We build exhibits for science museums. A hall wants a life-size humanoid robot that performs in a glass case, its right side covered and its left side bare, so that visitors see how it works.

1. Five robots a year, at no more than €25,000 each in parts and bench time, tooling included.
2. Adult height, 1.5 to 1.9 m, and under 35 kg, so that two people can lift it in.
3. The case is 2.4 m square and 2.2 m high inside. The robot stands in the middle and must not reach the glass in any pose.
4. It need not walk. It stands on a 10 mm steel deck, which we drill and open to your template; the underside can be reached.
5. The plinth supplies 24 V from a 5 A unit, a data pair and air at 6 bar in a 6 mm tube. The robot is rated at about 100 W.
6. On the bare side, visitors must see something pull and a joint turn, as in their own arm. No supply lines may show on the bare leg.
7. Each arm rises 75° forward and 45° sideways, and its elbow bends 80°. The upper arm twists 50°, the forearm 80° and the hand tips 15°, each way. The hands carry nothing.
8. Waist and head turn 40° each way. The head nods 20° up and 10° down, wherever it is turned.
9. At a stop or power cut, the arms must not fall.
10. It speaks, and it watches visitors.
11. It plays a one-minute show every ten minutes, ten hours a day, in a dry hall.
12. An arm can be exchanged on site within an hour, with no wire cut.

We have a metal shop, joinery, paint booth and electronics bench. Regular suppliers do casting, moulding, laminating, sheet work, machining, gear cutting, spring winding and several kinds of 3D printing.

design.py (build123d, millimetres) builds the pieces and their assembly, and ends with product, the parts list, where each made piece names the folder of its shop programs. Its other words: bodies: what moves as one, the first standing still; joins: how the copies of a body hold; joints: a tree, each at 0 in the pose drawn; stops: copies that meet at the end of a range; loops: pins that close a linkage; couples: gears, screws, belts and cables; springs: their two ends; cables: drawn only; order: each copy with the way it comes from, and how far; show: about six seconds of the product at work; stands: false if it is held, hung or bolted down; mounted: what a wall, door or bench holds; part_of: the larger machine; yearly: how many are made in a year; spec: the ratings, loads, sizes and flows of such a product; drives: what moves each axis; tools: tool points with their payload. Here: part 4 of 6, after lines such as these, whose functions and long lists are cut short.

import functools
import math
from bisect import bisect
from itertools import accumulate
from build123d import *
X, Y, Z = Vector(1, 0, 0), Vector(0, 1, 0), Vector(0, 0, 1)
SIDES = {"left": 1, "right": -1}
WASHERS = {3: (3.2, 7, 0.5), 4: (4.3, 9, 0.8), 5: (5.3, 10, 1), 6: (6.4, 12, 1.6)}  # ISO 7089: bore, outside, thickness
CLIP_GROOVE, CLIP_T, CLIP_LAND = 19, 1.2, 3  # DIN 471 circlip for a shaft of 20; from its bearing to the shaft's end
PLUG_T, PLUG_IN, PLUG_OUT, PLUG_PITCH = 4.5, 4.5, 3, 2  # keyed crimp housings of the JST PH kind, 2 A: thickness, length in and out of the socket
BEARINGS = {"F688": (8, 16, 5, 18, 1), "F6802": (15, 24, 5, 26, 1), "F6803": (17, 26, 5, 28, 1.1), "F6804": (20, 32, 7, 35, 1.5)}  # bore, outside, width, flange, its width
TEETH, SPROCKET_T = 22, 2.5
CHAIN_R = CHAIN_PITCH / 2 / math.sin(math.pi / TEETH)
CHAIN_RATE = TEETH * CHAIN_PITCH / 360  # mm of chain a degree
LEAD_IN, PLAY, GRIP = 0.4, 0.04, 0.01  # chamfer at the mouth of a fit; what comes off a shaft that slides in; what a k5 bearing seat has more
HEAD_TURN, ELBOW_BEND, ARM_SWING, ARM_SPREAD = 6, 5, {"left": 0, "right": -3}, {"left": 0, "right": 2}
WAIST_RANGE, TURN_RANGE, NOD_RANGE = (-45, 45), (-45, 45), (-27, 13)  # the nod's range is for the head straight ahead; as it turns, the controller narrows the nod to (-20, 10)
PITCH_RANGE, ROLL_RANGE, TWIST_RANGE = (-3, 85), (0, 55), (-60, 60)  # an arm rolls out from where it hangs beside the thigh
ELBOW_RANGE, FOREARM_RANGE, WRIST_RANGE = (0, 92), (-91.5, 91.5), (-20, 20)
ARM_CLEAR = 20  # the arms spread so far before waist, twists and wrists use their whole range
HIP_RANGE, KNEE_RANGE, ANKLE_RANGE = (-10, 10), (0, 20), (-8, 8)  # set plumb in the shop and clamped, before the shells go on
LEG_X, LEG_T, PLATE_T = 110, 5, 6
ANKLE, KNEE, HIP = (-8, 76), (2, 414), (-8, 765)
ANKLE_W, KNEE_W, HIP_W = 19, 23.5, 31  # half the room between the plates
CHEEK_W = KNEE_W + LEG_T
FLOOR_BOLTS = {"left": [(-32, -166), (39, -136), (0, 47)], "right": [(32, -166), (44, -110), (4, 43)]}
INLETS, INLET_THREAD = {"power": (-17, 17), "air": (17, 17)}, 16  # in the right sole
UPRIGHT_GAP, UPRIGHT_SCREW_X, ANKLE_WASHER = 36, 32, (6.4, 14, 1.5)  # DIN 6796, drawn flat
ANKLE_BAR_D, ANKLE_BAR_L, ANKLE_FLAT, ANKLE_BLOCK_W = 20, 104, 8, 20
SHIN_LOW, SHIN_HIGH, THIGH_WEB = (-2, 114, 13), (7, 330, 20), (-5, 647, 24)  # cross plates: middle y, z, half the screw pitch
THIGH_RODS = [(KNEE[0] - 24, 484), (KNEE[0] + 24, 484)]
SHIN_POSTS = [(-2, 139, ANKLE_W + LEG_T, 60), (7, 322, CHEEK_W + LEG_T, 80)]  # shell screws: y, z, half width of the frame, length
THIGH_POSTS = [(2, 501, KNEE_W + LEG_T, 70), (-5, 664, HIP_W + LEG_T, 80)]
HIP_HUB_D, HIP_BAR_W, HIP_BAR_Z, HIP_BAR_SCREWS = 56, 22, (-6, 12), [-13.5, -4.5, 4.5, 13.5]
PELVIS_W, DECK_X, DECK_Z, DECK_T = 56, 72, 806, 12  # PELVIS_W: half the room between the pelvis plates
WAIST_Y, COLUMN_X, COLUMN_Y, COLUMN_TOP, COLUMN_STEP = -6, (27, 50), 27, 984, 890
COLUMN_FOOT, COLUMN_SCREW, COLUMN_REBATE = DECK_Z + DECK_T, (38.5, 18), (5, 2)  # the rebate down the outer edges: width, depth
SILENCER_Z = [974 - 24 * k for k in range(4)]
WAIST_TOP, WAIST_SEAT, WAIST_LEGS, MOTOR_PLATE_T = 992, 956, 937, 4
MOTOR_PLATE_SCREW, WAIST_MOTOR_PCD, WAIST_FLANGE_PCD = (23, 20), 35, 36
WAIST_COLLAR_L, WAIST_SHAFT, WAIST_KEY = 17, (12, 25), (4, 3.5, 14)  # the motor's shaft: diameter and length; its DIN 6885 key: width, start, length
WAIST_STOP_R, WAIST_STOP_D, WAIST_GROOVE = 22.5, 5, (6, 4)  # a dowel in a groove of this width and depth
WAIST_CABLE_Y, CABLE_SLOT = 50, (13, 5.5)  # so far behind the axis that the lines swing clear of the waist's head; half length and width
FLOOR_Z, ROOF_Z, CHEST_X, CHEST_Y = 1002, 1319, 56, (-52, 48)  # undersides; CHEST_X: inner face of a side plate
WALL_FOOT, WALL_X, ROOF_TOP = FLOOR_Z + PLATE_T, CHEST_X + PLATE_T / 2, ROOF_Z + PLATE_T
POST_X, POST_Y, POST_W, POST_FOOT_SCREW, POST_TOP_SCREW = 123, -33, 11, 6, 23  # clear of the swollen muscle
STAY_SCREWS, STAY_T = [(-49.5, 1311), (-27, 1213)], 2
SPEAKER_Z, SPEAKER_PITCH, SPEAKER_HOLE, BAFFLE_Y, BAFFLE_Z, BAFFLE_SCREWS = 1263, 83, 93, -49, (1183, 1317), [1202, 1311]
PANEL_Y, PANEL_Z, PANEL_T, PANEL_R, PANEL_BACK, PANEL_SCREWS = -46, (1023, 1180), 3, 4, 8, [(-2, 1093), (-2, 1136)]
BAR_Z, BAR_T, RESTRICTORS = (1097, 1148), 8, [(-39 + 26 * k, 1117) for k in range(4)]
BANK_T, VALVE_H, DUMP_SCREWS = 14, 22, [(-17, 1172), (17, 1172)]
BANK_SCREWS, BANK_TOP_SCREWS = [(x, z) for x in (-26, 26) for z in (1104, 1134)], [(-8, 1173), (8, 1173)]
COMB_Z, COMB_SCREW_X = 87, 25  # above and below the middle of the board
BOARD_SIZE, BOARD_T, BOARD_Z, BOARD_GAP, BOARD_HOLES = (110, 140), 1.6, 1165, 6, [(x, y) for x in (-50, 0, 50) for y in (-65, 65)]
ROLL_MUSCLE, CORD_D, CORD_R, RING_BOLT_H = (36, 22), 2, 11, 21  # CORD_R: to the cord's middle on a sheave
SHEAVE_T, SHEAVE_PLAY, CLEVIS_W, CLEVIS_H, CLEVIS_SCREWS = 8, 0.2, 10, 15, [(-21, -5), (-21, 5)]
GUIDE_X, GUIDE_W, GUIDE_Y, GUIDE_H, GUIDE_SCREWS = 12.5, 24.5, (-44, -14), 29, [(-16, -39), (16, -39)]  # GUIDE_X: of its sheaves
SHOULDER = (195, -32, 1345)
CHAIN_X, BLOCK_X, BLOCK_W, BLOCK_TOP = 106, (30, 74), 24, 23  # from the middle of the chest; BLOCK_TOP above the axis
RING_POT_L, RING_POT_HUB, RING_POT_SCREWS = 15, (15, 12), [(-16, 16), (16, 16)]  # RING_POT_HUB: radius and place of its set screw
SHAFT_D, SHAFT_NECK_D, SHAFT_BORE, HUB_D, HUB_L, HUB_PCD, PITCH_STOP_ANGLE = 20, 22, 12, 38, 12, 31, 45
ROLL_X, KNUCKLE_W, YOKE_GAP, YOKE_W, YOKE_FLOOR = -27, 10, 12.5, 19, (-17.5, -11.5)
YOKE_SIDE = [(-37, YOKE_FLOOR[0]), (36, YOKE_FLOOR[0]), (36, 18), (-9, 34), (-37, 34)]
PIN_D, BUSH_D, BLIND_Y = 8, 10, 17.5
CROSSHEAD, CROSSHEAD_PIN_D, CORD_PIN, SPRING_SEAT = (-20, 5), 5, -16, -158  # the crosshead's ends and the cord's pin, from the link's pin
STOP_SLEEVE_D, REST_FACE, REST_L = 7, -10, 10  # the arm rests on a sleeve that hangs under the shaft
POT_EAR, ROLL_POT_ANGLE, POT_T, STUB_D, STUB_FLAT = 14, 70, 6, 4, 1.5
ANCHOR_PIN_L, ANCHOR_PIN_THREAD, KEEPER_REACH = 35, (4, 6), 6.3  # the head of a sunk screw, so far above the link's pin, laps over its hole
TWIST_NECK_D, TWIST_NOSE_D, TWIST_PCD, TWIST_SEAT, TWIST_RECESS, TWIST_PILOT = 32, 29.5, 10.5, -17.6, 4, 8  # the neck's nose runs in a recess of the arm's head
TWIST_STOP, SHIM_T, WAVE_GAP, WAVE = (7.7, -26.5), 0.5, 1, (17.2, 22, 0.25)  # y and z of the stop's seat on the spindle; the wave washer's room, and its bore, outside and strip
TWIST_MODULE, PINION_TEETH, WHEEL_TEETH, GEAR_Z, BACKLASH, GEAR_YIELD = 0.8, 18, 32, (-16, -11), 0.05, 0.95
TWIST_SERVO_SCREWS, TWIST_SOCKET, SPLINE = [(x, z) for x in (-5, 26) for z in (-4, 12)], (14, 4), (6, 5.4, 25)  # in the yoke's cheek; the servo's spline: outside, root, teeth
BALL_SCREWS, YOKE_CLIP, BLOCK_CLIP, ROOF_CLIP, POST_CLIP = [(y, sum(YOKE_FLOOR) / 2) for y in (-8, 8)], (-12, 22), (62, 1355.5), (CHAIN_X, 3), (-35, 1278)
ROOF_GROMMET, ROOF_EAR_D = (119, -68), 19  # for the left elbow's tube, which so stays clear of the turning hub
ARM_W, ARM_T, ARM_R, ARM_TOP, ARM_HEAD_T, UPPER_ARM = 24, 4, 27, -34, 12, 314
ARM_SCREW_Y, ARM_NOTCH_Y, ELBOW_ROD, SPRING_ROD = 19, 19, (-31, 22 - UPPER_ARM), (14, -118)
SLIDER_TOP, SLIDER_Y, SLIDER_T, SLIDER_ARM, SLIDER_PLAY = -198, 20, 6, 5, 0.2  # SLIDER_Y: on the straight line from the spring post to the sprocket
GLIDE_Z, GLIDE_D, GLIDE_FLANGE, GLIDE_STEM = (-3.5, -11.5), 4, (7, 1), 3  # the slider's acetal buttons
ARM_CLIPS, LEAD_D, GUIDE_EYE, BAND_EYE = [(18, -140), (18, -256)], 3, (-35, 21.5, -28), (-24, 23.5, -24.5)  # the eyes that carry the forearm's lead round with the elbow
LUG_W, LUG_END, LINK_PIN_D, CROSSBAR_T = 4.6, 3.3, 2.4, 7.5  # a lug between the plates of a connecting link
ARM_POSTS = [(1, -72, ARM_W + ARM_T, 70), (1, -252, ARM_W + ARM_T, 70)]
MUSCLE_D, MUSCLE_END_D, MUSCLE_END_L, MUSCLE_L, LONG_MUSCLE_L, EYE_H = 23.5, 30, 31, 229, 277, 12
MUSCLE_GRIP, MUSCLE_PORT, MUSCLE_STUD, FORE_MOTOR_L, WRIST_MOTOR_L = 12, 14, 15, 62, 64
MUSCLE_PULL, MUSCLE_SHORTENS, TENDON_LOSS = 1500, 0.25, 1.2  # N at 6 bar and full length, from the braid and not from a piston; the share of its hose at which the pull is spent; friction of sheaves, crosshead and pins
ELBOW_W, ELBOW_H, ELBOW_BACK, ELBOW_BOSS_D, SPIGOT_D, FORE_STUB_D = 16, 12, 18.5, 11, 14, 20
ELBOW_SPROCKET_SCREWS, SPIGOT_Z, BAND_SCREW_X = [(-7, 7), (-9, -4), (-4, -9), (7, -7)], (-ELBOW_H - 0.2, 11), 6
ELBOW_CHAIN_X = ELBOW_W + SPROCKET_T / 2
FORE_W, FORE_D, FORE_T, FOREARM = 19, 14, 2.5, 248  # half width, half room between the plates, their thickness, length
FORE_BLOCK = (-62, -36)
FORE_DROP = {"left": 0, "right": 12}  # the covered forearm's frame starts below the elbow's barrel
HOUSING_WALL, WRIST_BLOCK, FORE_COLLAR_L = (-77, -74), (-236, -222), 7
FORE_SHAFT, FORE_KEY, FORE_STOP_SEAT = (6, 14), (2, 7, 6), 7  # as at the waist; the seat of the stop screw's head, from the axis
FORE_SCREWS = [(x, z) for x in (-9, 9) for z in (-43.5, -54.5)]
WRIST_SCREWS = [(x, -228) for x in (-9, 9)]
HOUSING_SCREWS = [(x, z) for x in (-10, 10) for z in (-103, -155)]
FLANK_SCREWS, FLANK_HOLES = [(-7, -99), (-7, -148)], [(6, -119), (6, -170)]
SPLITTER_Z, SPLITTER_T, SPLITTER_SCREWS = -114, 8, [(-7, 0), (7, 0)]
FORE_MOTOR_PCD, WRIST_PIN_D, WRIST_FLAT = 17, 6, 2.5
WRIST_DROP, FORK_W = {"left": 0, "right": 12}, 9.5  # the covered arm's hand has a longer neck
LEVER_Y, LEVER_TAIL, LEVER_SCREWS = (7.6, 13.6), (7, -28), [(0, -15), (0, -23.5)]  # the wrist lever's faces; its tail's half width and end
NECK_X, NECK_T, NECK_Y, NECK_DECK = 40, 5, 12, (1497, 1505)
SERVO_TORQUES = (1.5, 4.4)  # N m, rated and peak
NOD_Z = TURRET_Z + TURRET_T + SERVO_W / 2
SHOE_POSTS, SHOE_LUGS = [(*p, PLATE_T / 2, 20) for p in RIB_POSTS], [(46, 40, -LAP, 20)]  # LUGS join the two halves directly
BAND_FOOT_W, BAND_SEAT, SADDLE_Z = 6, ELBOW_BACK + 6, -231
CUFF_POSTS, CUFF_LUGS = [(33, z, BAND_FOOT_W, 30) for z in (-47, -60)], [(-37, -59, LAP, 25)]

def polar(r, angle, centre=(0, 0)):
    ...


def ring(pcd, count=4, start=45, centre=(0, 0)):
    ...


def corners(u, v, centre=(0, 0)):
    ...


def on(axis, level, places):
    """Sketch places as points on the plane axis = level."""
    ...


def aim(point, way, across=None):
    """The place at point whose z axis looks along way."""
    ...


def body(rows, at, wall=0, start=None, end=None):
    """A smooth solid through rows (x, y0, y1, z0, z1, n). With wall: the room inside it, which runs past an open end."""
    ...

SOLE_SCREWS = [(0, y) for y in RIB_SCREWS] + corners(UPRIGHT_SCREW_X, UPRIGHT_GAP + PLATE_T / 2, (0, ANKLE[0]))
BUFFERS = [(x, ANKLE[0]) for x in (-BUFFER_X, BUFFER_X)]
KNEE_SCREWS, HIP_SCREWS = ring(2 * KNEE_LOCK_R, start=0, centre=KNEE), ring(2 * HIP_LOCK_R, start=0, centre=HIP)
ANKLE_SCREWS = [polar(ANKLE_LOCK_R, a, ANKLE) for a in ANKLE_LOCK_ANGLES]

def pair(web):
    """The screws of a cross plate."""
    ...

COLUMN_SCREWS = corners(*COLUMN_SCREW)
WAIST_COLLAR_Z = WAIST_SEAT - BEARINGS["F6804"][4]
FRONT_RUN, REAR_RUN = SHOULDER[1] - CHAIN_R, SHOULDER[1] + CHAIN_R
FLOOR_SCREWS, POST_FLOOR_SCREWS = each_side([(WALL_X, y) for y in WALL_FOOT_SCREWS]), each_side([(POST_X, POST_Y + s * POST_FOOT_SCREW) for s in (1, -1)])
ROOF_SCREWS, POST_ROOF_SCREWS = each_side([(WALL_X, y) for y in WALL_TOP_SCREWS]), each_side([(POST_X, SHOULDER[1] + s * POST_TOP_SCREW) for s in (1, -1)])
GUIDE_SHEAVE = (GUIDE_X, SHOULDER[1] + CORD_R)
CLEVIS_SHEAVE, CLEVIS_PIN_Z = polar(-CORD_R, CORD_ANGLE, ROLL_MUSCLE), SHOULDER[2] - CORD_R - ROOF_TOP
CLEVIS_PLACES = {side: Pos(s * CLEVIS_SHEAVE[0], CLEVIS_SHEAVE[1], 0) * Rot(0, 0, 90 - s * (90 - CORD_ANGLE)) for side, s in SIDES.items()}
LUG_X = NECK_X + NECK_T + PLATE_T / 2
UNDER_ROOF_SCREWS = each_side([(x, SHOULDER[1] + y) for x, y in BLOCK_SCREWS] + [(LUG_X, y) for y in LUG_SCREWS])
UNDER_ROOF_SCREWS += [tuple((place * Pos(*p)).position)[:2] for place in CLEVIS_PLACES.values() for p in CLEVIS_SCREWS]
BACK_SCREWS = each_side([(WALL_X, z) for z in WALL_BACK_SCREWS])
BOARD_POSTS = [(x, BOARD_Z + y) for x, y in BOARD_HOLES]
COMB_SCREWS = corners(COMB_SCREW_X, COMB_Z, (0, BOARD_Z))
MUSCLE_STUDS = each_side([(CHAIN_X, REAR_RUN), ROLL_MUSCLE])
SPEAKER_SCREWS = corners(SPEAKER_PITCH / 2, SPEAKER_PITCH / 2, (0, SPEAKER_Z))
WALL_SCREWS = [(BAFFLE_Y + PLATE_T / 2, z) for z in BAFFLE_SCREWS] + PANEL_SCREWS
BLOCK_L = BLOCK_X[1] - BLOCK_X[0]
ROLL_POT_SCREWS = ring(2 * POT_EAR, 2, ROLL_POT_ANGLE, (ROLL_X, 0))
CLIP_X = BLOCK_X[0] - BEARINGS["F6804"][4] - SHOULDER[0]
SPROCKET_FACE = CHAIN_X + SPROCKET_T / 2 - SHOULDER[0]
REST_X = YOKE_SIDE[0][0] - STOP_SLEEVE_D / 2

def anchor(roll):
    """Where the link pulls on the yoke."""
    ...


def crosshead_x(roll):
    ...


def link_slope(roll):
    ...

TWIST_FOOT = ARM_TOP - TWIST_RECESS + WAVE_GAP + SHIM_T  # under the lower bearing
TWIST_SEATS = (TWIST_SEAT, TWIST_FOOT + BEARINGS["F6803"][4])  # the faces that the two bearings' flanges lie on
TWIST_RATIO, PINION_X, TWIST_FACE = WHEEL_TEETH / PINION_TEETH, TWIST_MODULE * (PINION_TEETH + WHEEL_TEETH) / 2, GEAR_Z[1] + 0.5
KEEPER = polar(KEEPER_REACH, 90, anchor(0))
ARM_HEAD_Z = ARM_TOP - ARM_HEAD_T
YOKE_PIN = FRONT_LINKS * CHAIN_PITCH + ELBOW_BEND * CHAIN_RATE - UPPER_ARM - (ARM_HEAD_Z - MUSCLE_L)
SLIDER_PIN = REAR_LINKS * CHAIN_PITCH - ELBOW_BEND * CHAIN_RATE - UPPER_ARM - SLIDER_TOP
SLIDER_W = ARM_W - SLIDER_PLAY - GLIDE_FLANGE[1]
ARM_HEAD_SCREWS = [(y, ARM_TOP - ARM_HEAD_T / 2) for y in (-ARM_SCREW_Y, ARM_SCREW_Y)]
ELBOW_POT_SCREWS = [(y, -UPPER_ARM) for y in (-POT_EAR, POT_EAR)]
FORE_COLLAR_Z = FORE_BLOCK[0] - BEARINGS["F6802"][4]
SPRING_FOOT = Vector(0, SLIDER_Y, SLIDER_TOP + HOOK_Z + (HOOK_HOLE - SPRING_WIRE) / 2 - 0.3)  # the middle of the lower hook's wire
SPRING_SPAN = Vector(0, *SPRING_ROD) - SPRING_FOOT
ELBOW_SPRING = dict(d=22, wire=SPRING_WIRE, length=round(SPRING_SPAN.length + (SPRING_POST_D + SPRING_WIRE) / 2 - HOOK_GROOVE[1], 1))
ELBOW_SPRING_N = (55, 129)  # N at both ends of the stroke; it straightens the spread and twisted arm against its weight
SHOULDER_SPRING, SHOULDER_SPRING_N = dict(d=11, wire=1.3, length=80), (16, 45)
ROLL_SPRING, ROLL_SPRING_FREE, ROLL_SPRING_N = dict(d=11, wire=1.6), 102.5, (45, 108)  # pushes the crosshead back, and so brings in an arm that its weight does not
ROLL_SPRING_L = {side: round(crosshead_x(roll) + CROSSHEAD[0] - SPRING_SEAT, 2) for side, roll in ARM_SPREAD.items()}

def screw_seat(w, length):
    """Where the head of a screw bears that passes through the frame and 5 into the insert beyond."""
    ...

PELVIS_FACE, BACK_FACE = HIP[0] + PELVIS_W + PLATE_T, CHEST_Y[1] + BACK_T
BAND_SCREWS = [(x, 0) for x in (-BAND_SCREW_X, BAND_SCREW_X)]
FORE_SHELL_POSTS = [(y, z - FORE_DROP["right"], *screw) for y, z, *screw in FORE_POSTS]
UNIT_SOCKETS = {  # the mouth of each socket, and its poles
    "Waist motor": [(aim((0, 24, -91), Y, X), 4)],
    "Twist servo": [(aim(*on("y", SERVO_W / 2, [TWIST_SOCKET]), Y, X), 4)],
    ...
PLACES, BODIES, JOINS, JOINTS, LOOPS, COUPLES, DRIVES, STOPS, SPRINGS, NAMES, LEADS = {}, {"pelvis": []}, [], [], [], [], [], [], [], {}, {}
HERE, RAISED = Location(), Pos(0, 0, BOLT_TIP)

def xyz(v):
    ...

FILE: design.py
class Bench:
    """A sub-assembly: its frame, the body that it is adding to, and its steps."""

    def __init__(self, name, frame=HERE, body="pelvis"):
        self.name, self.frame, self.body, self.steps = name, frame, body, []

    def point(self, *p):
        return xyz((RAISED * self.frame * Pos(*p)).position)

    def way(self, v):
        return xyz(Vector(self.point(v)) - Vector(self.point(0, 0, 0)))

    def copy(self, piece, at=HERE, body=None):
        PLACES.setdefault(piece, []).append(RAISED * self.frame * at)
        name = f"{piece}-{len(PLACES[piece])}"
        BODIES.setdefault(body or self.body, []).append(name)
        return name

    def step(self, names, way=None, travel=80, path=None, **words):
        move = {"path": [self.way(v) for v in path]} if path else {"from": self.way(way), "travel": travel} if way else {}
        self.steps.append({"put": names, **move, **words})
        return names

    def put(self, piece, at=HERE, way=None, travel=80, body=None, **words):
        return self.step([self.copy(piece, at, body)], way, travel, **words)[0]

    def several(self, piece, places, way, travel=80, body=None):
        return self.step([self.copy(piece, at, body) for at in places], way, travel)

    def screws(self, piece, points, way, body=None):
        """Their heads bear at points, and they come from way."""
        return self.several(piece, [aim(p, way) for p in points], way, float(piece.split("x")[-1]) + 8, body)

    def washered(self, piece, size, points, way, body=None):
        self.several(f"Washer M{size}", [aim(p, way) for p in points], way, 10, body)
        return self.screws(piece, [p + way * WASHERS[size][2] for p in points], way, body)

    def plugs(self, unit, at, *leads):
        """Plugs the leads into the sockets of a unit that stands at at."""
        for lead, (mouth, poles) in zip(leads, UNIT_SOCKETS[unit.rsplit("-", 1)[0]]):
            join("press", unit, self.put(f"Plug, {poles} poles", at * mouth, (at * mouth).z_axis.direction, PLUG_IN + 1))
            LEADS[lead] = self.body, self.frame * at * mouth

    def clip(self, holder, point, way, along):
        """Sticks a cable clip on a face that looks toward way."""
        join("glue", holder, self.put("Cable clip", aim(point, way, along), way, 10))

    def take(self, group, way=None, travel=80, path=None):
        self.steps.append({"group": group.name, "steps": group.steps})
        self.step(["@" + group.name], way, travel, path)

    def bearing(self, size, point, into, housing, shaft_body, travel=12):
        """Pressed in up to its flange; gives the inner ring."""
        at = aim(Vector(point) - into * BEARINGS[size][4], into)
        outer, inner = self.step([self.copy(f"Bearing {size} outer ring", at), self.copy(f"Bearing {size} inner ring", at, shaft_body)], -into, travel)
        join("press", housing, outer)
        return inner

    def hinge(self, name, on_body, moves, at, axis, span, posed=0, **words):
        JOINTS.append({"name": name, "type": "hinge", "on": on_body, "moves": moves, "at": self.point(*at), "axis": self.way(axis), "range": [a - posed for a in span], **words})

    def follower(self, name, kind, on_body, at, axis, joint, ratio, **words):
        """A muscle's end or a chain's end, which a joint moves through chain or cord."""
        span = next(j["range"] for j in JOINTS if j["name"] == joint)
        JOINTS.append({"name": name, "type": kind, "on": on_body, "moves": name, "at": self.point(*at), "axis": self.way(axis), "range": sorted(a * ratio for a in span)})
        COUPLES.append({"follows": name, "drive": joint, "ratio": ratio, **(words or {"cable": True})})

    def sheave(self, name, at, axis, way):
        """It runs free on its pin."""
        self.put("Cord sheave", aim(at, axis), way, 30, name)
        JOINTS.append({"name": name, "type": "hinge", "on": self.body, "moves": name, "at": self.point(*at), "axis": self.way(axis)})

    def muscle(self, at, name, way=None, length=MUSCLE_L, head="Muscle head with side port"):
        """Screwed in by its stud; gives its fixed and its moving end."""
        foot = at * Pos(0, 0, -length)
        parts = [self.copy(head, at), self.copy("Muscle hose" if length == MUSCLE_L else "Long muscle hose", at), self.copy("Muscle hose end", foot, name), self.copy("Muscle foot", foot, name)]
        self.step(parts, way, 300)
        JOINS.extend([[parts[0], parts[1], "crimp"], [parts[3], parts[2], "crimp"]])
        return [parts[0], parts[3]]

    def shells(self, name, posts, cover=None, at=HERE, top=None):
        """Closes a limb in two half shells, each with its half of a joint cover bonded in."""
        for side, half in ((1, "inner"), (-1, "outer")):
            group = Bench(f"{name} {half}", self.frame, self.body)
            shell = group.put(f"{name} {half}")
            if side > 0:
                join("press", shell, *group.several("Insert M4x6", [aim((w, y, z), -X) for y, z, w, _ in posts], -X, 60))  # all inserts are knurled and melted in
            if cover:
                join("glue", shell, group.put(f"{cover} {half}", at, X * -side, 90))
            if top and side > 0:
                join("glue", shell, group.put(top, HERE, Z, 40))
            self.take(group, X * side, 100) if len(group.steps) > 1 else self.step([shell], X * side, 100)
        for y, z, w, length in posts:
            self.screws(f"Cap screw M4x{length}", [(screw_seat(w, length), y, z)], -X)

    def front_shell(self, piece, seam, places):
        group = Bench(piece.lower(), self.frame, self.body)
        shell = group.put(piece)
        join("press", shell, *group.several("Insert M4x6", [aim(p, Y) for p in on("y", seam, places)], Y, 20))
        return group, shell


def join(how, first, *others):
    JOINS.extend([other, first, how] for other in others)


def drive(joint, by, rated, peak, speed):
    DRIVES.append({"joint": joint, "by": by, "rated": rated, "peak": peak, "speed": speed, "brake": False})


def stops(joint, *pairs):
    """The two copies that meet at each end of a joint's range."""
    span = next(j["range"] for j in JOINTS if j["name"] == joint)
    STOPS.extend({"joint": joint, "at": at, "between": list(pair)} for at, pair in zip(span, pairs))


def spread(*sides):
    return {f"{side} shoulder roll": ARM_CLEAR for side in sides}


def lateral(y, z, x=0):
    """For a turned piece that lies across the robot, its y up."""
    return aim((x, y, z), X, Y)


def build_leg(side):
    thigh, shin, foot = (f"{side} {link}" for link in ("thigh", "shin", "foot"))
    leg = Bench(f"{side} leg", Pos(SIDES[side] * LEG_X, 0, 0), thigh)
    plates = [leg.put("Thigh plate right")]
    hip = leg.put("Hip hub", lateral(*HIP), X, body="pelvis")
    knee = leg.put("Knee hub", lateral(*KNEE), X, body=shin)
    web = leg.put("Thigh cross plate", Pos(0, *THIGH_WEB[:2]), X)
    leg.several("Thigh rod", [lateral(*p) for p in THIGH_RODS], X)
    for s in (-1, 1):
        if s > 0:
            plates.append(leg.put("Thigh plate left", HERE, X))
        leg.screws("Cap screw M4x12", on("x", s * (HIP_W + LEG_T), pair(THIGH_WEB)) + on("x", s * CHEEK_W, THIGH_RODS), X * s)
        hip_screws = leg.washered("Cap screw M5x16", 5, on("x", s * (HIP_W + LEG_T), HIP_SCREWS), X * s, "pelvis")
    if side == "right":
        join("glue", web, leg.put("Leg grommet", Pos(0, THIGH_WEB[0] + 4, THIGH_WEB[1] + PLATE_T / 2), path=[Z * 10, Y * 70]))

    leg.body = shin
    leg.put("Shin plate right", HERE, -X)
    leg.put("Shin cross plate", Pos(0, *SHIN_HIGH[:2]), X)
    leg.put("Ankle cross plate", Pos(0, *SHIN_LOW[:2]), X)
    block = leg.put("Ankle block", Pos(0, *ANKLE), X, body=foot)
    for s in (-1, 1):
        if s > 0:
            shin_plate_name = leg.put("Shin plate left", HERE, X)
        knee_screws = leg.screws("Cap screw M5x20", on("x", s * (CHEEK_W + LEG_T), KNEE_SCREWS), X * s)
        leg.screws("Cap screw M4x12", on("x", s * (CHEEK_W + LEG_T), pair(SHIN_HIGH)) + on("x", s * (ANKLE_W + LEG_T), pair(SHIN_LOW)), X * s)
        ankle_screws = leg.washered("Cap screw M6x16", 6, on("x", s * (ANKLE_W + LEG_T), ANKLE_SCREWS), X * s, foot)

    leg.body, shoe = foot, Bench(f"{side} sole", leg.frame, foot)
    leg.put("Ankle bar", aim((0, *ANKLE), X, Z), X, 120)
    NAMES[foot] = shoe.put(f"Sole {side}")
    if side == "right":
        NAMES[foot + " bolts"] = shoe.several("Clinch nut M6", [Pos(*p, PLATE_T) for p in FLOOR_BOLTS[side]], Z, 10)
        join("press", NAMES[foot], *NAMES[foot + " bolts"])
    shoe.put("Toe rib", HERE, Z)
    shoe.several("Ankle upright", [Pos(0, ANKLE[0] + s * (UPRIGHT_GAP + PLATE_T / 2), 0) for s in (-1, 1)], Z)
    shoe.screws("Countersunk screw M4x16", on("z", 0, SOLE_SCREWS), -Z)
    shoe.several("Ankle buffer", [Pos(*p, PLATE_T) for p in BUFFERS], Z)
    shoe.screws("Countersunk screw M5x16", on("z", 0, BUFFERS), -Z)
    if side == "right":
        shoe.step([shoe.copy(piece, Pos(*INLETS[use], PLATE_T)) for piece, use in (("Base plug", "power"), ("Air coupling", "air"))], Z)
    leg.take(shoe, -Z, 100)
    leg.screws("Button screw M5x25", on("z", ANKLE[1] + ANKLE_FLAT, BUFFERS), Z)
    for s in (-1, 1):
        spacer = leg.copy("Ankle spacer", aim((0, ANKLE[0] + s * ANKLE_BLOCK_W, ANKLE[1]), Y * s))
        leg.step([spacer], path=[Z * 24, Y * s * 70])
        face = Vector(0, ANKLE[0] + s * (UPRIGHT_GAP + PLATE_T), ANKLE[1])
        leg.put("Ankle washer", aim(face, Y * s), Y * s, 10)
        leg.screws("Button screw M6x40", [face + Y * s * ANKLE_WASHER[2]], Y * s)
    if side == "left":
        NAMES[foot + " bolts"] = leg.screws("Floor bolt M6x16", on("z", PLATE_T, FLOOR_BOLTS[side]), Z)

    for name, parent, child, (y, z), axis, span, grip, stop in (
            ("hip", "pelvis", thigh, HIP, -X, HIP_RANGE, [hip, plates[1]], [hip_screws[0], plates[1]]),
            ("knee", thigh, shin, KNEE, X, KNEE_RANGE, [knee, plates[1]], [knee_screws[0], plates[1]]),
            ("ankle", shin, foot, ANKLE, -X, ANKLE_RANGE, [block, shin_plate_name], [ankle_screws[0], shin_plate_name])):
        leg.hinge(f"{side} {name}", parent, child, (0, y, z), axis, span, holds_by=grip)
        stops(f"{side} {name}", stop, stop)

    leg.body = "pelvis"
    leg.put("Hip bar", Pos(0, *HIP), Z)
    leg.screws("Cap screw M4x25", [(0, HIP[0] + y, HIP[1] + HIP_BAR_Z[1]) for y in HIP_BAR_SCREWS], Z)
    if side == "right":
        leg.body = thigh
        leg.shells("Thigh shell", THIGH_POSTS, "Knee cover", top="Hip cover")
        leg.body = shin
        leg.shells("Shin shell", SHIN_POSTS, "Ankle cover")
        leg.body = foot
        leg.shells("Shoe", SHOE_POSTS + SHOE_LUGS)
    return leg


def build_waist():
    waist = Bench("waist", Pos(0, WAIST_Y, 0))
    head = waist.put("Waist head", Pos(0, 0, WAIST_TOP))
    rings = [waist.bearing("F6804", (0, 0, z), way, head, "chest") for z, way in ((WAIST_TOP, -Z), (WAIST_SEAT, Z))]
    spindle = waist.put("Waist spindle", Pos(0, 0, FLOOR_Z), Z, body="chest")
    stop = waist.put("Dowel 5x12", aim((WAIST_STOP_R, 0, FLOOR_Z - 1), -Z), Z, 20, "chest")
    join("press", spindle, *rings, stop)
    waist.put("Waist collar", aim((0, 0, WAIST_COLLAR_Z), -Z, -Y), -Z, body="chest")
    waist.screws("Set screw M4x4", [(0, (PLAY - SHAFT_D) / 2 - 4, WAIST_COLLAR_Z - (WAIST_COLLAR_L + 1) / 2)], -Y, "chest")
    face, motor = Pos(0, 0, WAIST_LEGS - MOTOR_PLATE_T), Bench("waist drive", waist.frame)
    by = motor.step([motor.copy("Waist motor", face), motor.copy("Waist motor shaft", face, "chest")])
    drive("waist", by, 10, 15, 30)
    motor.put("Waist motor plate", face, Z)
    motor.screws("Button screw M3x8", on("z", WAIST_LEGS, ring(WAIST_MOTOR_PCD)), Z)
    waist.take(motor, -Z)
    waist.screws("Cap screw M4x12", on("z", face.position.Z, corners(*MOTOR_PLATE_SCREW)), -Z)
    waist.plugs(by[0], face, "waist")
    for side, s in SIDES.items():
        waist.put(f"Waist upright {side}", Pos(0, 0, COLUMN_FOOT), X * s)
    waist.screws("Countersunk screw M5x16", on("z", WAIST_TOP, COLUMN_SCREWS), Z)
    waist.several("Silencer", [aim((COLUMN_X[1], 0, z), X) for z in SILENCER_Z], X)
    waist.put("Elbow fitting", aim((COLUMN_SCREW[0], COLUMN_Y, SILENCER_Z[1] - 12), Y, -Z), Y)
    waist.put("Pelvis deck", Pos(0, HIP[0] - WAIST_Y, DECK_Z), -Z)
    waist.screws("Cap screw M6x25", on("z", DECK_Z, COLUMN_SCREWS), -Z)
    waist.hinge("waist", "pelvis", "chest", (0, 0, FLOOR_Z), Z, WAIST_RANGE, after=spread(*SIDES))
    stops("waist", (stop, head), (stop, head))
    return waist


def build_chest(main):
    main.body = "chest"
    floor = Bench("chest floor", body="chest")
    join("glue", floor.put("Chest floor", Pos(0, 0, FLOOR_Z)), floor.put("Cable liner", Pos(0, WAIST_CABLE_Y, FLOOR_Z), Z))
    for side, s in SIDES.items():
        for use, (x, y), length, mouth in (("roll", ROLL_MUSCLE, MUSCLE_L, -Y), ("pitch", (CHAIN_X, REAR_RUN), LONG_MUSCLE_L, Vector(-s, 1, 0).normalized())):
            NAMES[f"{side} {use}"] = floor.muscle(aim((s * x, y, WALL_FOOT), -Z, mouth), f"{side} {use} muscle", Z, length)
            NAMES[f"{side} {use} eye"] = floor.put("Ring bolt" if use == "roll" else "Eye bolt", Pos(s * x, y, WALL_FOOT + length), Z, body=f"{side} {use} muscle")
            floor.put("Push-in fitting", aim(Vector(s * x, y, PORT_Z) + mouth * 16, mouth), mouth, 10)
        floor.put("Eye bolt", Pos(s * CHAIN_X, FRONT_RUN, WALL_FOOT), Z)
    floor.several("Nut M10x1.25", [aim(p, -Z) for p in on("z", FLOOR_Z, MUSCLE_STUDS)], -Z)
    main.take(floor, Z)
    main.screws("Cap screw M5x12", on("z", WALL_FOOT, ring(WAIST_FLANGE_PCD, centre=(0, WAIST_Y))), Z)
    main.several("Chest side", [Pos(s * WALL_X, 0, 0) for s in (1, -1)], Z, 320)
    for s in (1, -1):
        main.screws("Cap screw M4x12", on("z", FLOOR_Z, [p for p in FLOOR_SCREWS if p[0] * s > 0]), -Z)

    valves = Bench("valves", body="chest")
    panel = valves.put("Valve panel")
    for s in (1, -1):
        join("press", panel, *valves.several("Clinch nut M4", [aim(p, X * -s) for p in on("x", s * (CHEST_X - PANEL_T), PANEL_SCREWS)], X * -s, 10))
    for piece in ("Valve bank", "Dump valve"):
        valves.put(piece, Pos(0, PANEL_Y + PANEL_T, 0), Y)
    valves.screws("Cap screw M3x30", on("y", PANEL_Y + PANEL_T + BANK_T + VALVE_H, DUMP_SCREWS), Y)
    valves.several("O-ring", [aim(p, Y) for p in on("y", PANEL_Y + PANEL_T / 2, RESTRICTORS)], -Y)
    valves.put("Restrictor bar", Pos(0, PANEL_Y - BAR_T, 0), -Y)
    valves.screws("Button screw M4x20", on("y", PANEL_Y - BAR_T, BANK_SCREWS), -Y)
    valves.screws("Button screw M3x8", on("y", PANEL_Y, BANK_TOP_SCREWS), -Y)
    for p in on("y", PANEL_Y - BAR_T, RESTRICTORS):
        valves.step([valves.copy(piece, aim(p, -Y)) for piece in ("Flow restrictor", "Restrictor knob")], -Y)
    main.take(valves, -Y)
    main.put("Baffle", Pos(0, BAFFLE_Y, 0), -Y)
    for s in (1, -1):
        main.screws("Cap screw M4x12", on("x", s * (CHEST_X + PLATE_T), WALL_SCREWS), X * s)
    main.put("Loudspeaker", aim((0, BAFFLE_Y, SPEAKER_Z), -Y, X), -Y)
    main.screws("Button screw with thread lock M4x8", on("y", BAFFLE_Y - 3, SPEAKER_SCREWS), -Y)

    roof = Bench("roof", body="chest")
    plate = roof.put("Chest roof", Pos(0, 0, ROOF_Z))
    roof.put("Tube grommet", Pos(*ROOF_GROMMET, ROOF_Z), Z, 15)
    for side, s in SIDES.items():
        roof.clip(plate, (s * ROOF_CLIP[0], ROOF_CLIP[1], ROOF_TOP), Z, X)
        block = Bench(f"{side} shoulder block", shoulder_frame(side, swung=False) * Pos(BLOCK_X[1] - SHOULDER[0], 0, 0), "chest")
        housing = NAMES[f"{side} block"] = block.put("Shoulder block")
        NAMES[f"{side} rings"] = [block.bearing("F6804", (x, 0, 0), way, housing, f"{side} shoulder") for x, way in ((0, -X), (-BLOCK_L, X))]
        block.step([block.copy("Ring potentiometer", lateral(0, 0)), block.copy("Ring potentiometer rotor", lateral(0, 0), f"{side} shoulder")], X)
        block.screws("Button screw M3x8", on("x", 3, RING_POT_SCREWS), X)
        block.clip(housing, (BLOCK_CLIP[0] - BLOCK_X[1], s * BLOCK_W, BLOCK_CLIP[1] - SHOULDER[2]), Y * s, X)
        roof.take(block, Z)
        clevis = Bench(f"{side} clevis", Pos(0, 0, ROOF_TOP) * CLEVIS_PLACES[side], "chest")
        holder = clevis.put("Cord clevis")
        clevis.sheave(f"{side} muscle sheave", (0, 0, CLEVIS_PIN_Z), Y, X)
        join("press", holder, clevis.put("Hardened pin 6x20", aim((0, CLEVIS_W, CLEVIS_PIN_Z), -Y), Y, 30))
        roof.take(clevis, Z)
    roof.several("Neck lug", [Pos(s * LUG_X, 0, 0) for s in (1, -1)], Z)
    roof.screws("Countersunk screw M4x12", on("z", ROOF_Z, UNDER_ROOF_SCREWS), -Z)
    main.take(roof, Z)
    main.screws("Cap screw M4x12", on("z", ROOF_TOP, ROOF_SCREWS), Z)

    main.put("Chest back", Pos(0, CHEST_Y[1], 0), Y)
    main.screws("Cap screw with thread lock M4x12", on("y", BACK_FACE, BACK_SCREWS), Y)
    main.several("Cable comb", [aim((0, BACK_FACE, BOARD_Z + z), Y, X) for z in (-COMB_Z, COMB_Z)], Y)
    main.screws("Button screw M3x10", on("y", BACK_FACE + 6, COMB_SCREWS), Y)
    main.several("Board spacer", [aim(p, Y) for p in on("y", BACK_FACE, BOARD_POSTS)], Y)
    main.put("Control board", BOARD_PLACE, Y)
    main.screws("Button screw M3x6", on("y", BACK_FACE + BOARD_GAP + BOARD_T, BOARD_POSTS), Y)


def shoulder_frame(side, swung=True):
    return Pos(SIDES[side] * SHOULDER[0], *SHOULDER[1:]) * Rot(-ARM_SWING[side] * swung, 0, 0) * Rot(0, 0, 180 * (side == "right"))


def yoke_frame(side):
    return shoulder_frame(side) * Pos(ROLL_X, 0, 0) * Rot(0, -ARM_SPREAD[side], 0) * Pos(-ROLL_X, 0, 0)


def arm_frame(side):
    return yoke_frame(side) * Rot(0, 0, 180 * (side == "right"))


def forearm_frame(side):
    return arm_frame(side) * Pos(0, 0, -UPPER_ARM) * Rot(-ELBOW_BEND, 0, 0)


def wrist_frame(side):
    return forearm_frame(side) * Pos(0, 0, -FORE_DROP[side] - FOREARM)


def pull(length, stroke):
    return MUSCLE_PULL * (1 - stroke / (length - 2 * MUSCLE_END_L) / MUSCLE_SHORTENS)


def muscle_torques(length, rate, span, spring=(0, 0)):
    """What a muscle gives through a chain at the end of its stroke, and at its start, in N m."""
    return [round((pull(length, rate * angle) - back) * math.degrees(rate) / 1000, 1) for angle, back in zip((span[1] - span[0], 0), spring[::-1])]


def cord_torque(roll):
    """What the roll muscle gives through cord, crosshead and link, against the spring, in N m."""
    lever, stroke = math.degrees(crosshead_x(roll - 0.5) - crosshead_x(roll + 0.5)), crosshead_x(0) - crosshead_x(roll)
    spring = ROLL_SPRING_N[0] + (ROLL_SPRING_N[1] - ROLL_SPRING_N[0]) * stroke / ROLL_STROKE
    return round((pull(MUSCLE_L, stroke) / TENDON_LOSS - spring) * lever / 1000, 1)


ROLL_STROKE = crosshead_x(ROLL_RANGE[0]) - crosshead_x(ROLL_RANGE[1])
BOARD_PLACE = aim((0, BACK_FACE + BOARD_GAP, BOARD_Z), Y, -X)
PORT_Z, CHAIN_END, PITCH_EYE = WALL_FOOT + MUSCLE_PORT, WALL_FOOT + EYE_H + SHOULDER_SPRING["length"], WALL_FOOT + LONG_MUSCLE_L + EYE_H - 3


def build_hand(side):
    palm = Bench(f"{side} palm", wrist_frame(side), f"{side} hand")
    NAMES[f"{side} hand"], NAMES[f"{side} palm"] = palm.put(f"Hand {side}"), palm.point(0, 10, -90 - WRIST_DROP[side])
    join("press", NAMES[f"{side} hand"], *palm.several("Insert M3x6", [aim(p, Y) for p in on("y", LEVER_Y[0], LEVER_SCREWS)], Y, 20))
    NAMES[f"{side} lever"] = palm.put("Wrist lever", HERE, Y, 20)
    palm.screws("Countersunk screw M3x12", on("y", LEVER_Y[1], LEVER_SCREWS), Y)
    return palm

def build_forearm(side):
    """From the hand to the elbow's axle. The wrist pin lines up the front plate and the wrist block before their screws go in."""
    elbow, forearm, hand_body = (f"{side} {link}" for link in ("elbow", "forearm", "hand"))
    fore, wrist = Bench(f"{side} forearm", wrist_frame(side) * Pos(0, 0, FOREARM), forearm), Pos(0, 0, -FOREARM)
    spindle = fore.put("Long forearm spindle" if FORE_DROP[side] else "Forearm spindle", Pos(0, 0, FORE_DROP[side]), body=elbow)
    at = aim((0, 0, FORE_BLOCK[1] + BEARINGS["F6802"][4]), -Z)  # the upper bearing goes on the spindle first, and the lower one is pressed by both rings: no force crosses the balls
    outer, inner = fore.step([fore.copy("Bearing F6802 outer ring", at), fore.copy("Bearing F6802 inner ring", at, elbow)], -Z, 40)
    block = fore.put("Forearm block", HERE, -Z, 40)
    join("press", block, outer)
    join("press", spindle, inner, fore.bearing("F6802", (0, 0, FORE_BLOCK[0]), Z, block, elbow, 20))
    stop = fore.screws("Cap screw M2.5x6", [(0, FORE_STOP_SEAT, FORE_SCREWS[0][1])], Y, elbow)[0]
    fore.put("Forearm collar", aim((0, 0, FORE_COLLAR_Z), -Z, -X), -Z, body=elbow)
    fore.screws("Set screw M3x4", [((PLAY - BEARINGS["F6802"][0]) / 2 - 4, 0, FORE_COLLAR_Z - (FORE_COLLAR_L + 1) / 2)], -X, elbow)

    housing, at = Bench(f"{side} twist motor", fore.frame, forearm), Pos(0, 0, HOUSING_WALL[0])
    housing.put("Forearm housing")
    drive(f"{side} forearm twist", housing.step([housing.copy("Forearm motor", at), housing.copy("Forearm motor shaft", at, elbow)], -Z, 180), 1, 1.8, 90)
    housing.screws("Cap screw M2x8", on("z", HOUSING_WALL[1], ring(FORE_MOTOR_PCD, 2, 0)), Z)
    if side == "left":
        housing.screws("Tapping screw 2.9x6.5", on("x", FORE_W, FLANK_SCREWS), X)
    at = aim((-FORE_W, 0, SPLITTER_Z), -X, -Y)
    splitter = housing.put("Bus splitter", at, -X, 20)
    housing.screws("Tapping screw 2.9x13", on("x", -FORE_W - SPLITTER_T, [(y, SPLITTER_Z) for y, _ in SPLITTER_SCREWS]), -X)
    housing.plugs(splitter, at, *(f"{side} {lead}" for lead in ("forearm", "wrist motor", "forearm motor")))
    fore.take(housing, -Z)
    fore.put("Forearm plate", Pos(0, FORE_D, 0), Y)
    fore.screws("Button screw M3x8", on("y", FORE_D + FORE_T, FORE_SCREWS), Y)
    fore.screws("Tapping screw 2.9x9.5", on("y", FORE_D + FORE_T, HOUSING_SCREWS), Y)

    cuff = fore.put("Wrist block", HERE, -Y)
    drive(f"{side} wrist", fore.step([fore.copy("Wrist motor", wrist), fore.copy("Wrist motor output", wrist, hand_body)], -Z, 100), 0.5, 0.8, 90)
    fore.take(build_hand(side), -Z)
    fore.put("Wrist pin", wrist * aim((0, 0, 0), Y, X), Y, 50, hand_body)
    fore.put("Forearm plate", Pos(0, -FORE_D - FORE_T, 0), -Y)
    front = -FORE_D - FORE_T
    anvils = fore.screws("Button screw M3x14", on("y", front, FORE_SCREWS[::2]), -Y)  # their tips stop the twist
    fore.screws("Button screw M3x8", on("y", front, FORE_SCREWS[1::2] + WRIST_SCREWS), -Y)
    fore.screws("Button screw M3x8", on("y", -front, WRIST_SCREWS), Y)
    fore.screws("Set screw M4x12", [(-7.99 - 12, 0, sum(WRIST_BLOCK) / 2)], -X)
    fore.screws("Set screw M3x6", [(WRIST_FLAT - 0.02 + 6, sum(LEVER_Y) / 2, -FOREARM)], X, hand_body)
    fore.washered("Button screw M3x6", 3, on("y", front - 0.1, [(0, -FOREARM)]), -Y, hand_body)
    fore.hinge(f"{side} forearm twist", elbow, forearm, (0, 0, FORE_BLOCK[1]), Z * SIDES[side], FOREARM_RANGE, after=spread(side))
    fore.hinge(f"{side} wrist", forearm, hand_body, (0, 0, -FOREARM), Y * -SIDES[side], WRIST_RANGE, after=spread(side))
    stops(f"{side} forearm twist", *((stop, anvil) for anvil in anvils[::SIDES[side]]))
    stops(f"{side} wrist", *2 * [(NAMES[f"{side} lever"], cuff)])

    fore.frame, fore.body = forearm_frame(side), elbow
    if side == "right":
        fore.put("Elbow band", HERE, Z, 70)
    fore.put("Elbow block", HERE, Z)
    fore.put("Elbow axle", aim((0, 0, 0), -X, Z), X, 80)
    fore.screws("Set screw M4x6", [(0, 0, PIN_D / 2 - 0.5 + 6)], Z)
    if side == "left":
        fore.put("Lead guide", HERE, Y, 20)
    fore.screws("Button screw M3x12", on("y", BAND_SEAT, BAND_SCREWS), Y)
    for s in (1, -1):  # each sprocket slides in under the guard with its chain laid on
        wheel = Bench(f"{side} elbow, {'outer' if s == SIDES[side] else 'inner'} sprocket", fore.frame * Pos(s * ELBOW_CHAIN_X, 0, 0), elbow)
        teeth = NAMES[f"{side} elbow sprocket", s] = wheel.put("Elbow sprocket")
        join("linked", teeth, wheel.put("Elbow chain on sprocket", Rot(180, 0, 0), in_place="threaded"))
        fore.take(wheel, X * s)
        fore.screws("Button screw M3x6", on("x", s * (ELBOW_W + SPROCKET_T), ELBOW_SPROCKET_SCREWS), X * s)
    return fore


def build_shaft(side):
    """The shoulder shaft, with the spring, crosshead and link in it."""
    shoulder, slide, link, roll = f"{side} shoulder", f"{side} crosshead", f"{side} roll link", ARM_SPREAD[side]
    shaft, x = Bench(f"{side} shoulder shaft", shoulder_frame(side), shoulder), crosshead_x(roll)
    NAMES[f"{side} shaft"] = shaft.put("Shoulder shaft", lateral(0, 0))
    spring = shaft.put(f"Roll spring {side}", lateral(0, 0, SPRING_SEAT), X, 150)
    SPRINGS.append({"copy": spring, "from": [shoulder, shaft.point(SPRING_SEAT, 0, 0)], "to": [slide, shaft.point(SPRING_SEAT + ROLL_SPRING_L[side], 0, 0)]})
    slider = Bench(slide, shaft.frame, slide)
    crosshead = slider.put("Crosshead", lateral(0, 0, x))
    join("press", crosshead, slider.put("Hardened pin 5x10", aim((x + CORD_PIN, 5, 0), -Y), Y, 20))
    shaft.take(slider, X, 70)
    shaft.put("Roll link", Pos(x, 0, 0) * Rot(0, -link_slope(roll), 0), Z, 30, link)
    join("press", crosshead, shaft.put("Hardened pin 5x10", aim((x, 5, 0), -Y), Y, 30, slide))
    shaft.screws("Set screw M6x5", [(crosshead_x(1), SHAFT_BORE / 2 + 0.15 + 5, 0)], Y)
    NAMES[f"{side} sprocket"] = shaft.put("Shoulder sprocket", Pos(CHAIN_X - SHOULDER[0], 0, 0), -X, 110)
    shaft.screws("Button screw M3x8", on("x", SPROCKET_FACE - SPROCKET_T, ring(HUB_PCD, start=0)), -X)
    heads = [(SIDES[side] * y, z) for y, z in ring(HUB_PCD, 2, 180 + PITCH_STOP_ANGLE)]
    NAMES[f"{side} pitch stops"] = shaft.screws("Cap screw M4x10", on("x", SPROCKET_FACE + HUB_L, heads), X)
    NAMES[f"{side} rest"] = shaft.put(f"Rest sleeve {side}", Pos(REST_X, 0, REST_FACE - REST_L), -Z, 20)
    shaft.screws("Button screw M4x16", [(REST_X, 0, REST_FACE - REST_L)], -Z)
    end = ROLL_RANGE[1]
    JOINTS.append({"name": slide, "type": "slide", "on": shoulder, "moves": slide, "at": shaft.point(x, 0, 0), "axis": shaft.way(-X), "range": [0, round(x - crosshead_x(end), 2)]})
    shaft.hinge(link, slide, link, (x, 0, 0), Y, (-0.1, round(link_slope(roll) - link_slope(end) + 0.1, 1)))
    return shaft


def build_shoulder(side):
    """The yoke with the twist's bearings and drive, on the shaft."""
    shoulder, yoke_body, upper = (f"{side} {link}" for link in ("shoulder", "yoke", "upper arm"))
    out, (top, foot), (seat, level), pin = SIDES[side], TWIST_SEATS, TWIST_STOP, anchor(0)
    arm = Bench(f"{side} arm", yoke_frame(side), yoke_body)
    yoke = arm.put("Shoulder yoke")
    for s in (-1, 1):
        join("press", yoke, arm.put("Roll bush", aim((ROLL_X, s * YOKE_GAP, 0), Y * s), path=[Y * -s * 8, -X * 40]))
    for z, way in ((top, -Z), (foot, Z)):
        arm.bearing("F6803", (0, 0, z), way, yoke, upper, 60)
    spindle = arm.put("Twist spindle", HERE, Z, body=upper)
    arm.put("Stop sleeve", aim((0, seat, level), Y), Y, 20, upper)
    stop = arm.screws("Cap screw M4x12", [(0, seat + 4, level)], Y, upper)[0]
    servo, axle = Bench(f"{side} twist drive", arm.frame, f"{side} twist pinion"), Pos(PINION_X, 0, 0) * Rot(0, 0, 180 / PINION_TEETH)
    by = servo.step([servo.copy("Twist servo", HERE, yoke_body), servo.copy("Twist servo shaft", axle)])
    pinion = servo.put("Twist pinion", axle, -Z, 10)
    servo.screws("Button screw M3x6", [(PINION_X, 0, GEAR_Z[0])], -Z)
    arm.take(servo, Z)
    arm.screws("Countersunk screw M3x10", on("y", YOKE_W, TWIST_SERVO_SCREWS), Y)
    drive(f"{side} arm twist", by, *(round(torque * TWIST_RATIO * GEAR_YIELD, 1) for torque in SERVO_TORQUES), 60)
    arm.plugs(by[0], HERE, f"{side} twist")
    arm.clip(yoke, (YOKE_CLIP[0], out * YOKE_W, YOKE_CLIP[1]), Y * out, X)

    arm.take(build_shaft(side), -X, 60)
    dowel = arm.put("Hardened pin 6x35", aim((pin[0], ANCHOR_PIN_L + 0.5 - BLIND_Y, pin[1]), -Y), Y, 40)
    join("press", yoke, dowel)
    arm.screws("Countersunk screw M4x8", on("y", YOKE_W, [KEEPER]), Y)
    LOOPS.append({"between": [f"{side} roll link", yoke_body], "at": arm.point(pin[0], 0, pin[1]), "axis": arm.way(Y)})
    arm.frame, arm.body = shoulder_frame(side), shoulder
    arm.put("Roll pin", aim((ROLL_X, 0, 0), Y, -Z), Y, 50)
    arm.screws("Set screw M4x6", [(ROLL_X, 0, 0.5 - PIN_D / 2 - 6)], -Z)
    rotor = arm.copy("Potentiometer rotor", aim((ROLL_X, YOKE_W, 0), Y, -Z))
    arm.frame, arm.body = yoke_frame(side), yoke_body
    u, v = polar(1, ROLL_POT_ANGLE)
    at = aim((ROLL_X, YOKE_W, 0), Y, (u, 0, v))
    arm.plugs(arm.step([arm.copy("Potentiometer", at), rotor], Y, 15)[0], at, f"{side} roll")
    arm.screws("Button screw M3x6", on("y", YOKE_W + 2, ROLL_POT_SCREWS), Y)
    arm.hinge(f"{side} shoulder roll", shoulder, yoke_body, (ROLL_X, 0, 0), -Y, (ARM_SPREAD[side], ROLL_RANGE[1]), ARM_SPREAD[side])
    arm.hinge(f"{side} arm twist", yoke_body, upper, (0, 0, ARM_TOP), Z * out, TWIST_RANGE, after=spread(side))
    JOINTS.append({"name": servo.body, "type": "hinge", "on": yoke_body, "moves": servo.body, "at": arm.point(PINION_X, 0, TWIST_FACE), "axis": arm.way(Z * out)})
    COUPLES.append({"follows": servo.body, "drive": f"{side} arm twist", "ratio": -TWIST_RATIO, "between": [pinion, spindle]})
    stops(f"{side} shoulder roll", (yoke, NAMES[f"{side} rest"]), (dowel, NAMES[f"{side} shaft"]))
    stops(f"{side} arm twist", (stop, yoke), (stop, yoke))
    if side == "right":
        arm.put("Shoulder cover", HERE, X, 100)
        arm.screws("Button screw M3x10", on("x", YOKE_SIDE[1][0] + 4, BALL_SCREWS), X)
    return arm


def build_arm(side):
    """The elbow's axle lines up the second arm plate before its screws go in."""
    upper, elbow, muscle, slider = (f"{side} {link}" for link in ("upper arm", "elbow", "elbow muscle", "spring slider"))
    arm, foot = build_shoulder(side), ARM_HEAD_Z - MUSCLE_L
    arm.frame, arm.body = arm_frame(side), upper
    head, stud = Bench(f"{side} arm head", arm.frame, upper), aim((0, -CHAIN_R, ARM_HEAD_Z), Z, Y)
    head.clip(head.put("Arm head", Pos(0, 0, ARM_TOP)), (0, ARM_NOTCH_Y, ARM_TOP - ARM_HEAD_T / 2), Y, Z)
    if side == "left":
        by = head.muscle(stud, muscle, -Z, head="Muscle head")
        fitting = aim((0, -CHAIN_R, ARM_HEAD_Z + MUSCLE_STUD), Z, -Y)  # an elbow for the upright fitting, whose tube would kink under the yoke as the arm twists
        head.put("Elbow fitting", fitting, Z, 10)
    arm.put("Shim ring", Pos(0, 0, TWIST_FOOT - SHIM_T), -Z, 20)
    arm.put("Wave washer", Pos(0, 0, ARM_TOP - TWIST_RECESS), -Z, 20)
    arm.take(head, -Z)
    arm.screws("Countersunk screw M3x12", on("z", ARM_HEAD_Z, ring(TWIST_PCD)), -Z)
    if side == "right":
        by = arm.muscle(stud, muscle, -Z)  # fed from behind, clear of the ball; shim rings clock its port
        arm.put("Push-in fitting", stud * aim((16, 0, -MUSCLE_PORT), X), Y, 30)
    crossbar = arm.put("Chain yoke", Pos(0, -CHAIN_R, foot), -Z, body=muscle)
    arm.screws("Button screw M6x16", [(0, -CHAIN_R, foot - CROSSBAR_T)], -Z, muscle)
    for s in (-1, 1):
        if s > 0:
            arm.take(build_forearm(side), X, 100)
            arm.put("Arm rod", lateral(*ELBOW_ROD), X)
            arm.put("Spring post", lateral(*SPRING_ROD), X)
            if side == "right":
                arm.several("Arm sleeve", [lateral(*post[:2]) for post in ARM_POSTS], X)  # the shell's screws clamp them, and leave the slider its play
            glider = Bench(slider, arm.frame * Pos(0, 0, SLIDER_TOP), slider)
            lugs_on = glider.put("Spring slider", Pos(0, SLIDER_Y, 0))
            for way in (X, -X):
                join("press", lugs_on, *glider.several("Glide button", [aim(way * SLIDER_W + Vector(0, SPRING_ROD[0], z), way) for z in GLIDE_Z], way, 10))
            arm.take(glider, X)
        cheek = Bench(f"{side} arm, {'outer' if s == SIDES[side] else 'inner'} plate", arm.frame, upper)
        plate = cheek.put("Arm plate", Pos(s * (ARM_W + ARM_T / 2), 0, 0))
        cheek.bearing("F688", (s * ARM_W, 0, -UPPER_ARM), X * s, plate, elbow)
        for p in on("x", -ARM_W - ARM_T, ARM_CLIPS) if s < 0 else ():
            cheek.clip(plate, p, -X, Z)
        if s > 0:
            cheek.screws("Cap screw M3x10", on("x", ARM_W + ARM_T, ELBOW_POT_SCREWS[1:]), X)
            stop = cheek.put("Elbow stop", aim((ARM_W, *ELBOW_POT_SCREWS[1]), -X, Y), -X, 15)
        arm.take(cheek, X * s, 40)
        arm.screws("Cap screw M4x12", on("x", s * (ARM_W + ARM_T), ARM_HEAD_SCREWS), X * s)
    for s in (-1, 1):
        arm.screws("Cap screw M3x10", on("x", s * (ARM_W + ARM_T), [ELBOW_ROD, SPRING_ROD]), X * s)
    arm.hinge(f"{side} elbow", upper, elbow, (0, 0, -UPPER_ARM), -X, ELBOW_RANGE, ELBOW_BEND)
    stops(f"{side} elbow", *2 * [(NAMES[f"{side} elbow sprocket", 1], stop)])
    drive(f"{side} elbow", by, *muscle_torques(MUSCLE_L, CHAIN_RATE, ELBOW_RANGE, ELBOW_SPRING_N), 60)
    arm.follower(muscle, "slide", upper, (0, -CHAIN_R, -200), Z, f"{side} elbow", CHAIN_RATE)
    arm.follower(slider, "slide", upper, (0, SPRING_ROD[0], SLIDER_TOP), -Z, f"{side} elbow", CHAIN_RATE)
    for s in (1, -1):
        x = s * ELBOW_CHAIN_X
        links = arm.step([arm.copy("Elbow chain end", aim((x, -CHAIN_R, foot + YOKE_PIN), -Z, X), muscle),
                          arm.copy("Elbow chain end", aim((x, SLIDER_Y, SLIDER_TOP + SLIDER_PIN), -Z, X), slider)], in_place="threaded")
        for part, link in zip((crossbar, lugs_on), links):
            join("linked", part, link)
    top = SPRING_FOOT + SPRING_SPAN.normalized() * ELBOW_SPRING["length"]
    SPRINGS.append({"copy": arm.put("Elbow spring", aim(SPRING_FOOT, SPRING_SPAN, SPRING_SPAN.cross(X)), Y), "from": [upper, arm.point(top)], "to": [slider, arm.point(SPRING_FOOT)]})

    arm.frame, arm.body = forearm_frame(side), elbow
    arm.washered("Button screw M4x8", 4, on("x", ARM_W + ARM_T, [(0, 0)]), X)
    rotor = arm.copy("Potentiometer rotor", aim((-ARM_W - ARM_T, 0, 0), -X, Z))
    arm.frame, arm.body, at = arm_frame(side), upper, aim((-ARM_W - ARM_T, 0, -UPPER_ARM), -X, -Y)
    arm.plugs(arm.step([arm.copy("Potentiometer", at), rotor], -X, 15)[0], at, f"{side} elbow")
    arm.screws("Button screw M3x6", on("x", -ARM_W - ARM_T - 2, ELBOW_POT_SCREWS), -X)

    if side == "right":
        arm.shells("Upper arm shell", ARM_POSTS, "Elbow cover", Pos(0, 0, -UPPER_ARM))
        arm.frame, arm.body = forearm_frame(side), elbow
        arm.shells("Elbow cuff", CUFF_POSTS + CUFF_LUGS)
        arm.body = f"{side} forearm"
        arm.several("Forearm sleeve", [lateral(*post[:2]) for post in FORE_SHELL_POSTS], X, 50)
        arm.shells("Forearm shell", FORE_SHELL_POSTS)
    return arm


def hang_arm(main, side):
    """Slides the arm's shaft into its block, sets the post under it, and lays its chain."""
    s, shoulder, joint, chain_end = SIDES[side], f"{side} shoulder", f"{side} shoulder pitch", f"{side} chain end"
    main.hinge(joint, "chest", shoulder, (s * SHOULDER[0], *SHOULDER[1:]), -X, PITCH_RANGE, ARM_SWING[side])
    main.take(build_arm(side), X * s, 130)
    main.put("Circlip", shoulder_frame(side) * lateral(0, 0, CLIP_X - CLIP_T), body=shoulder, in_place="opened")
    main.screws("Set screw M3x4", [(s * (BLOCK_X[1] + RING_POT_HUB[1]), SHOULDER[1], SHOULDER[2] + (SHAFT_NECK_D - PLAY) / 2 + 4)], Z, shoulder)

    brace = Bench(f"{side} post", Pos(s * POST_X, 0, 0), "chest")
    post = brace.put("Chest post")
    brace.put("Chest stay", Pos(s * (PLATE_T + STAY_T) / 2, 0, 0), X * s)
    brace.screws("Button screw M3x6", on("x", s * (PLATE_T / 2 + STAY_T), STAY_SCREWS), X * s)
    if side == "left":
        brace.clip(post, (-PLATE_T / 2, *POST_CLIP), -X, Z)
    main.take(brace, path=[X * s * 9, -Y * 100])
    for level, places, way in ((FLOOR_Z, POST_FLOOR_SCREWS, -Z), (ROOF_TOP, POST_ROOF_SCREWS, Z)):
        main.screws("Cap screw M4x12", on("z", level, [p for p in places if p[0] * s > 0]), way)
    stops(joint, *((head, post) for head in NAMES[f"{side} pitch stops"]))

    eye, end = (s * CHAIN_X, FRONT_RUN, WALL_FOOT + EYE_H), (s * CHAIN_X, FRONT_RUN, CHAIN_END)
    links = main.step([main.copy("Shoulder chain on sprocket", shoulder_frame(side) * Pos(CHAIN_X - SHOULDER[0], 0, 0), shoulder),
                       main.copy("Shoulder chain end", Pos(s * CHAIN_X, REAR_RUN, PITCH_EYE), f"{side} pitch muscle"), main.copy("Shoulder chain run", Pos(end), chain_end)], in_place="threaded")
    for part, link in zip((NAMES[f"{side} sprocket"], NAMES[f"{side} pitch eye"]), links):
        join("linked", part, link)
    SPRINGS.append({"copy": main.put("Shoulder spring", Pos(eye), -Y), "from": ["chest", main.point(*eye)], "to": [chain_end, main.point(*end)]})
    drive(joint, NAMES[f"{side} pitch"], *muscle_torques(LONG_MUSCLE_L, CHAIN_RATE, PITCH_RANGE, SHOULDER_SPRING_N), 45)
    drive(f"{side} shoulder roll", NAMES[f"{side} roll"], *map(cord_torque, ROLL_RANGE[::-1]), 45)
    main.follower(f"{side} pitch muscle", "slide", "chest", (s * CHAIN_X, REAR_RUN, 1220), -Z, joint, CHAIN_RATE)
    main.follower(f"{side} roll muscle", "slide", "chest", (s * ROLL_MUSCLE[0], ROLL_MUSCLE[1], 1180), -Z, f"{side} crosshead", 1)
    main.follower(chain_end, "cord", "chest", (s * CHAIN_X, FRONT_RUN, ROOF_TOP), -Z, joint, -CHAIN_RATE, drum=NAMES[f"{side} sprocket"])


def build_guide():
    guide, level = Bench("cord guide", body="chest"), SHOULDER[2]
    holder = guide.put("Cord guide", Pos(0, 0, ROOF_TOP))
    for side, s in SIDES.items():
        x, y = s * GUIDE_SHEAVE[0], GUIDE_SHEAVE[1]
        guide.sheave(f"{side} guide sheave", (x, y, level), Z, Y)
        join("press", holder, guide.put("Hardened pin 6x28", aim((x, y, ROOF_TOP + GUIDE_H), -Z), Z, 40))
    return guide


HEAD_FRAME = Pos(0, NECK_Y, NOD_Z) * Rot(0, 0, HEAD_TURN)
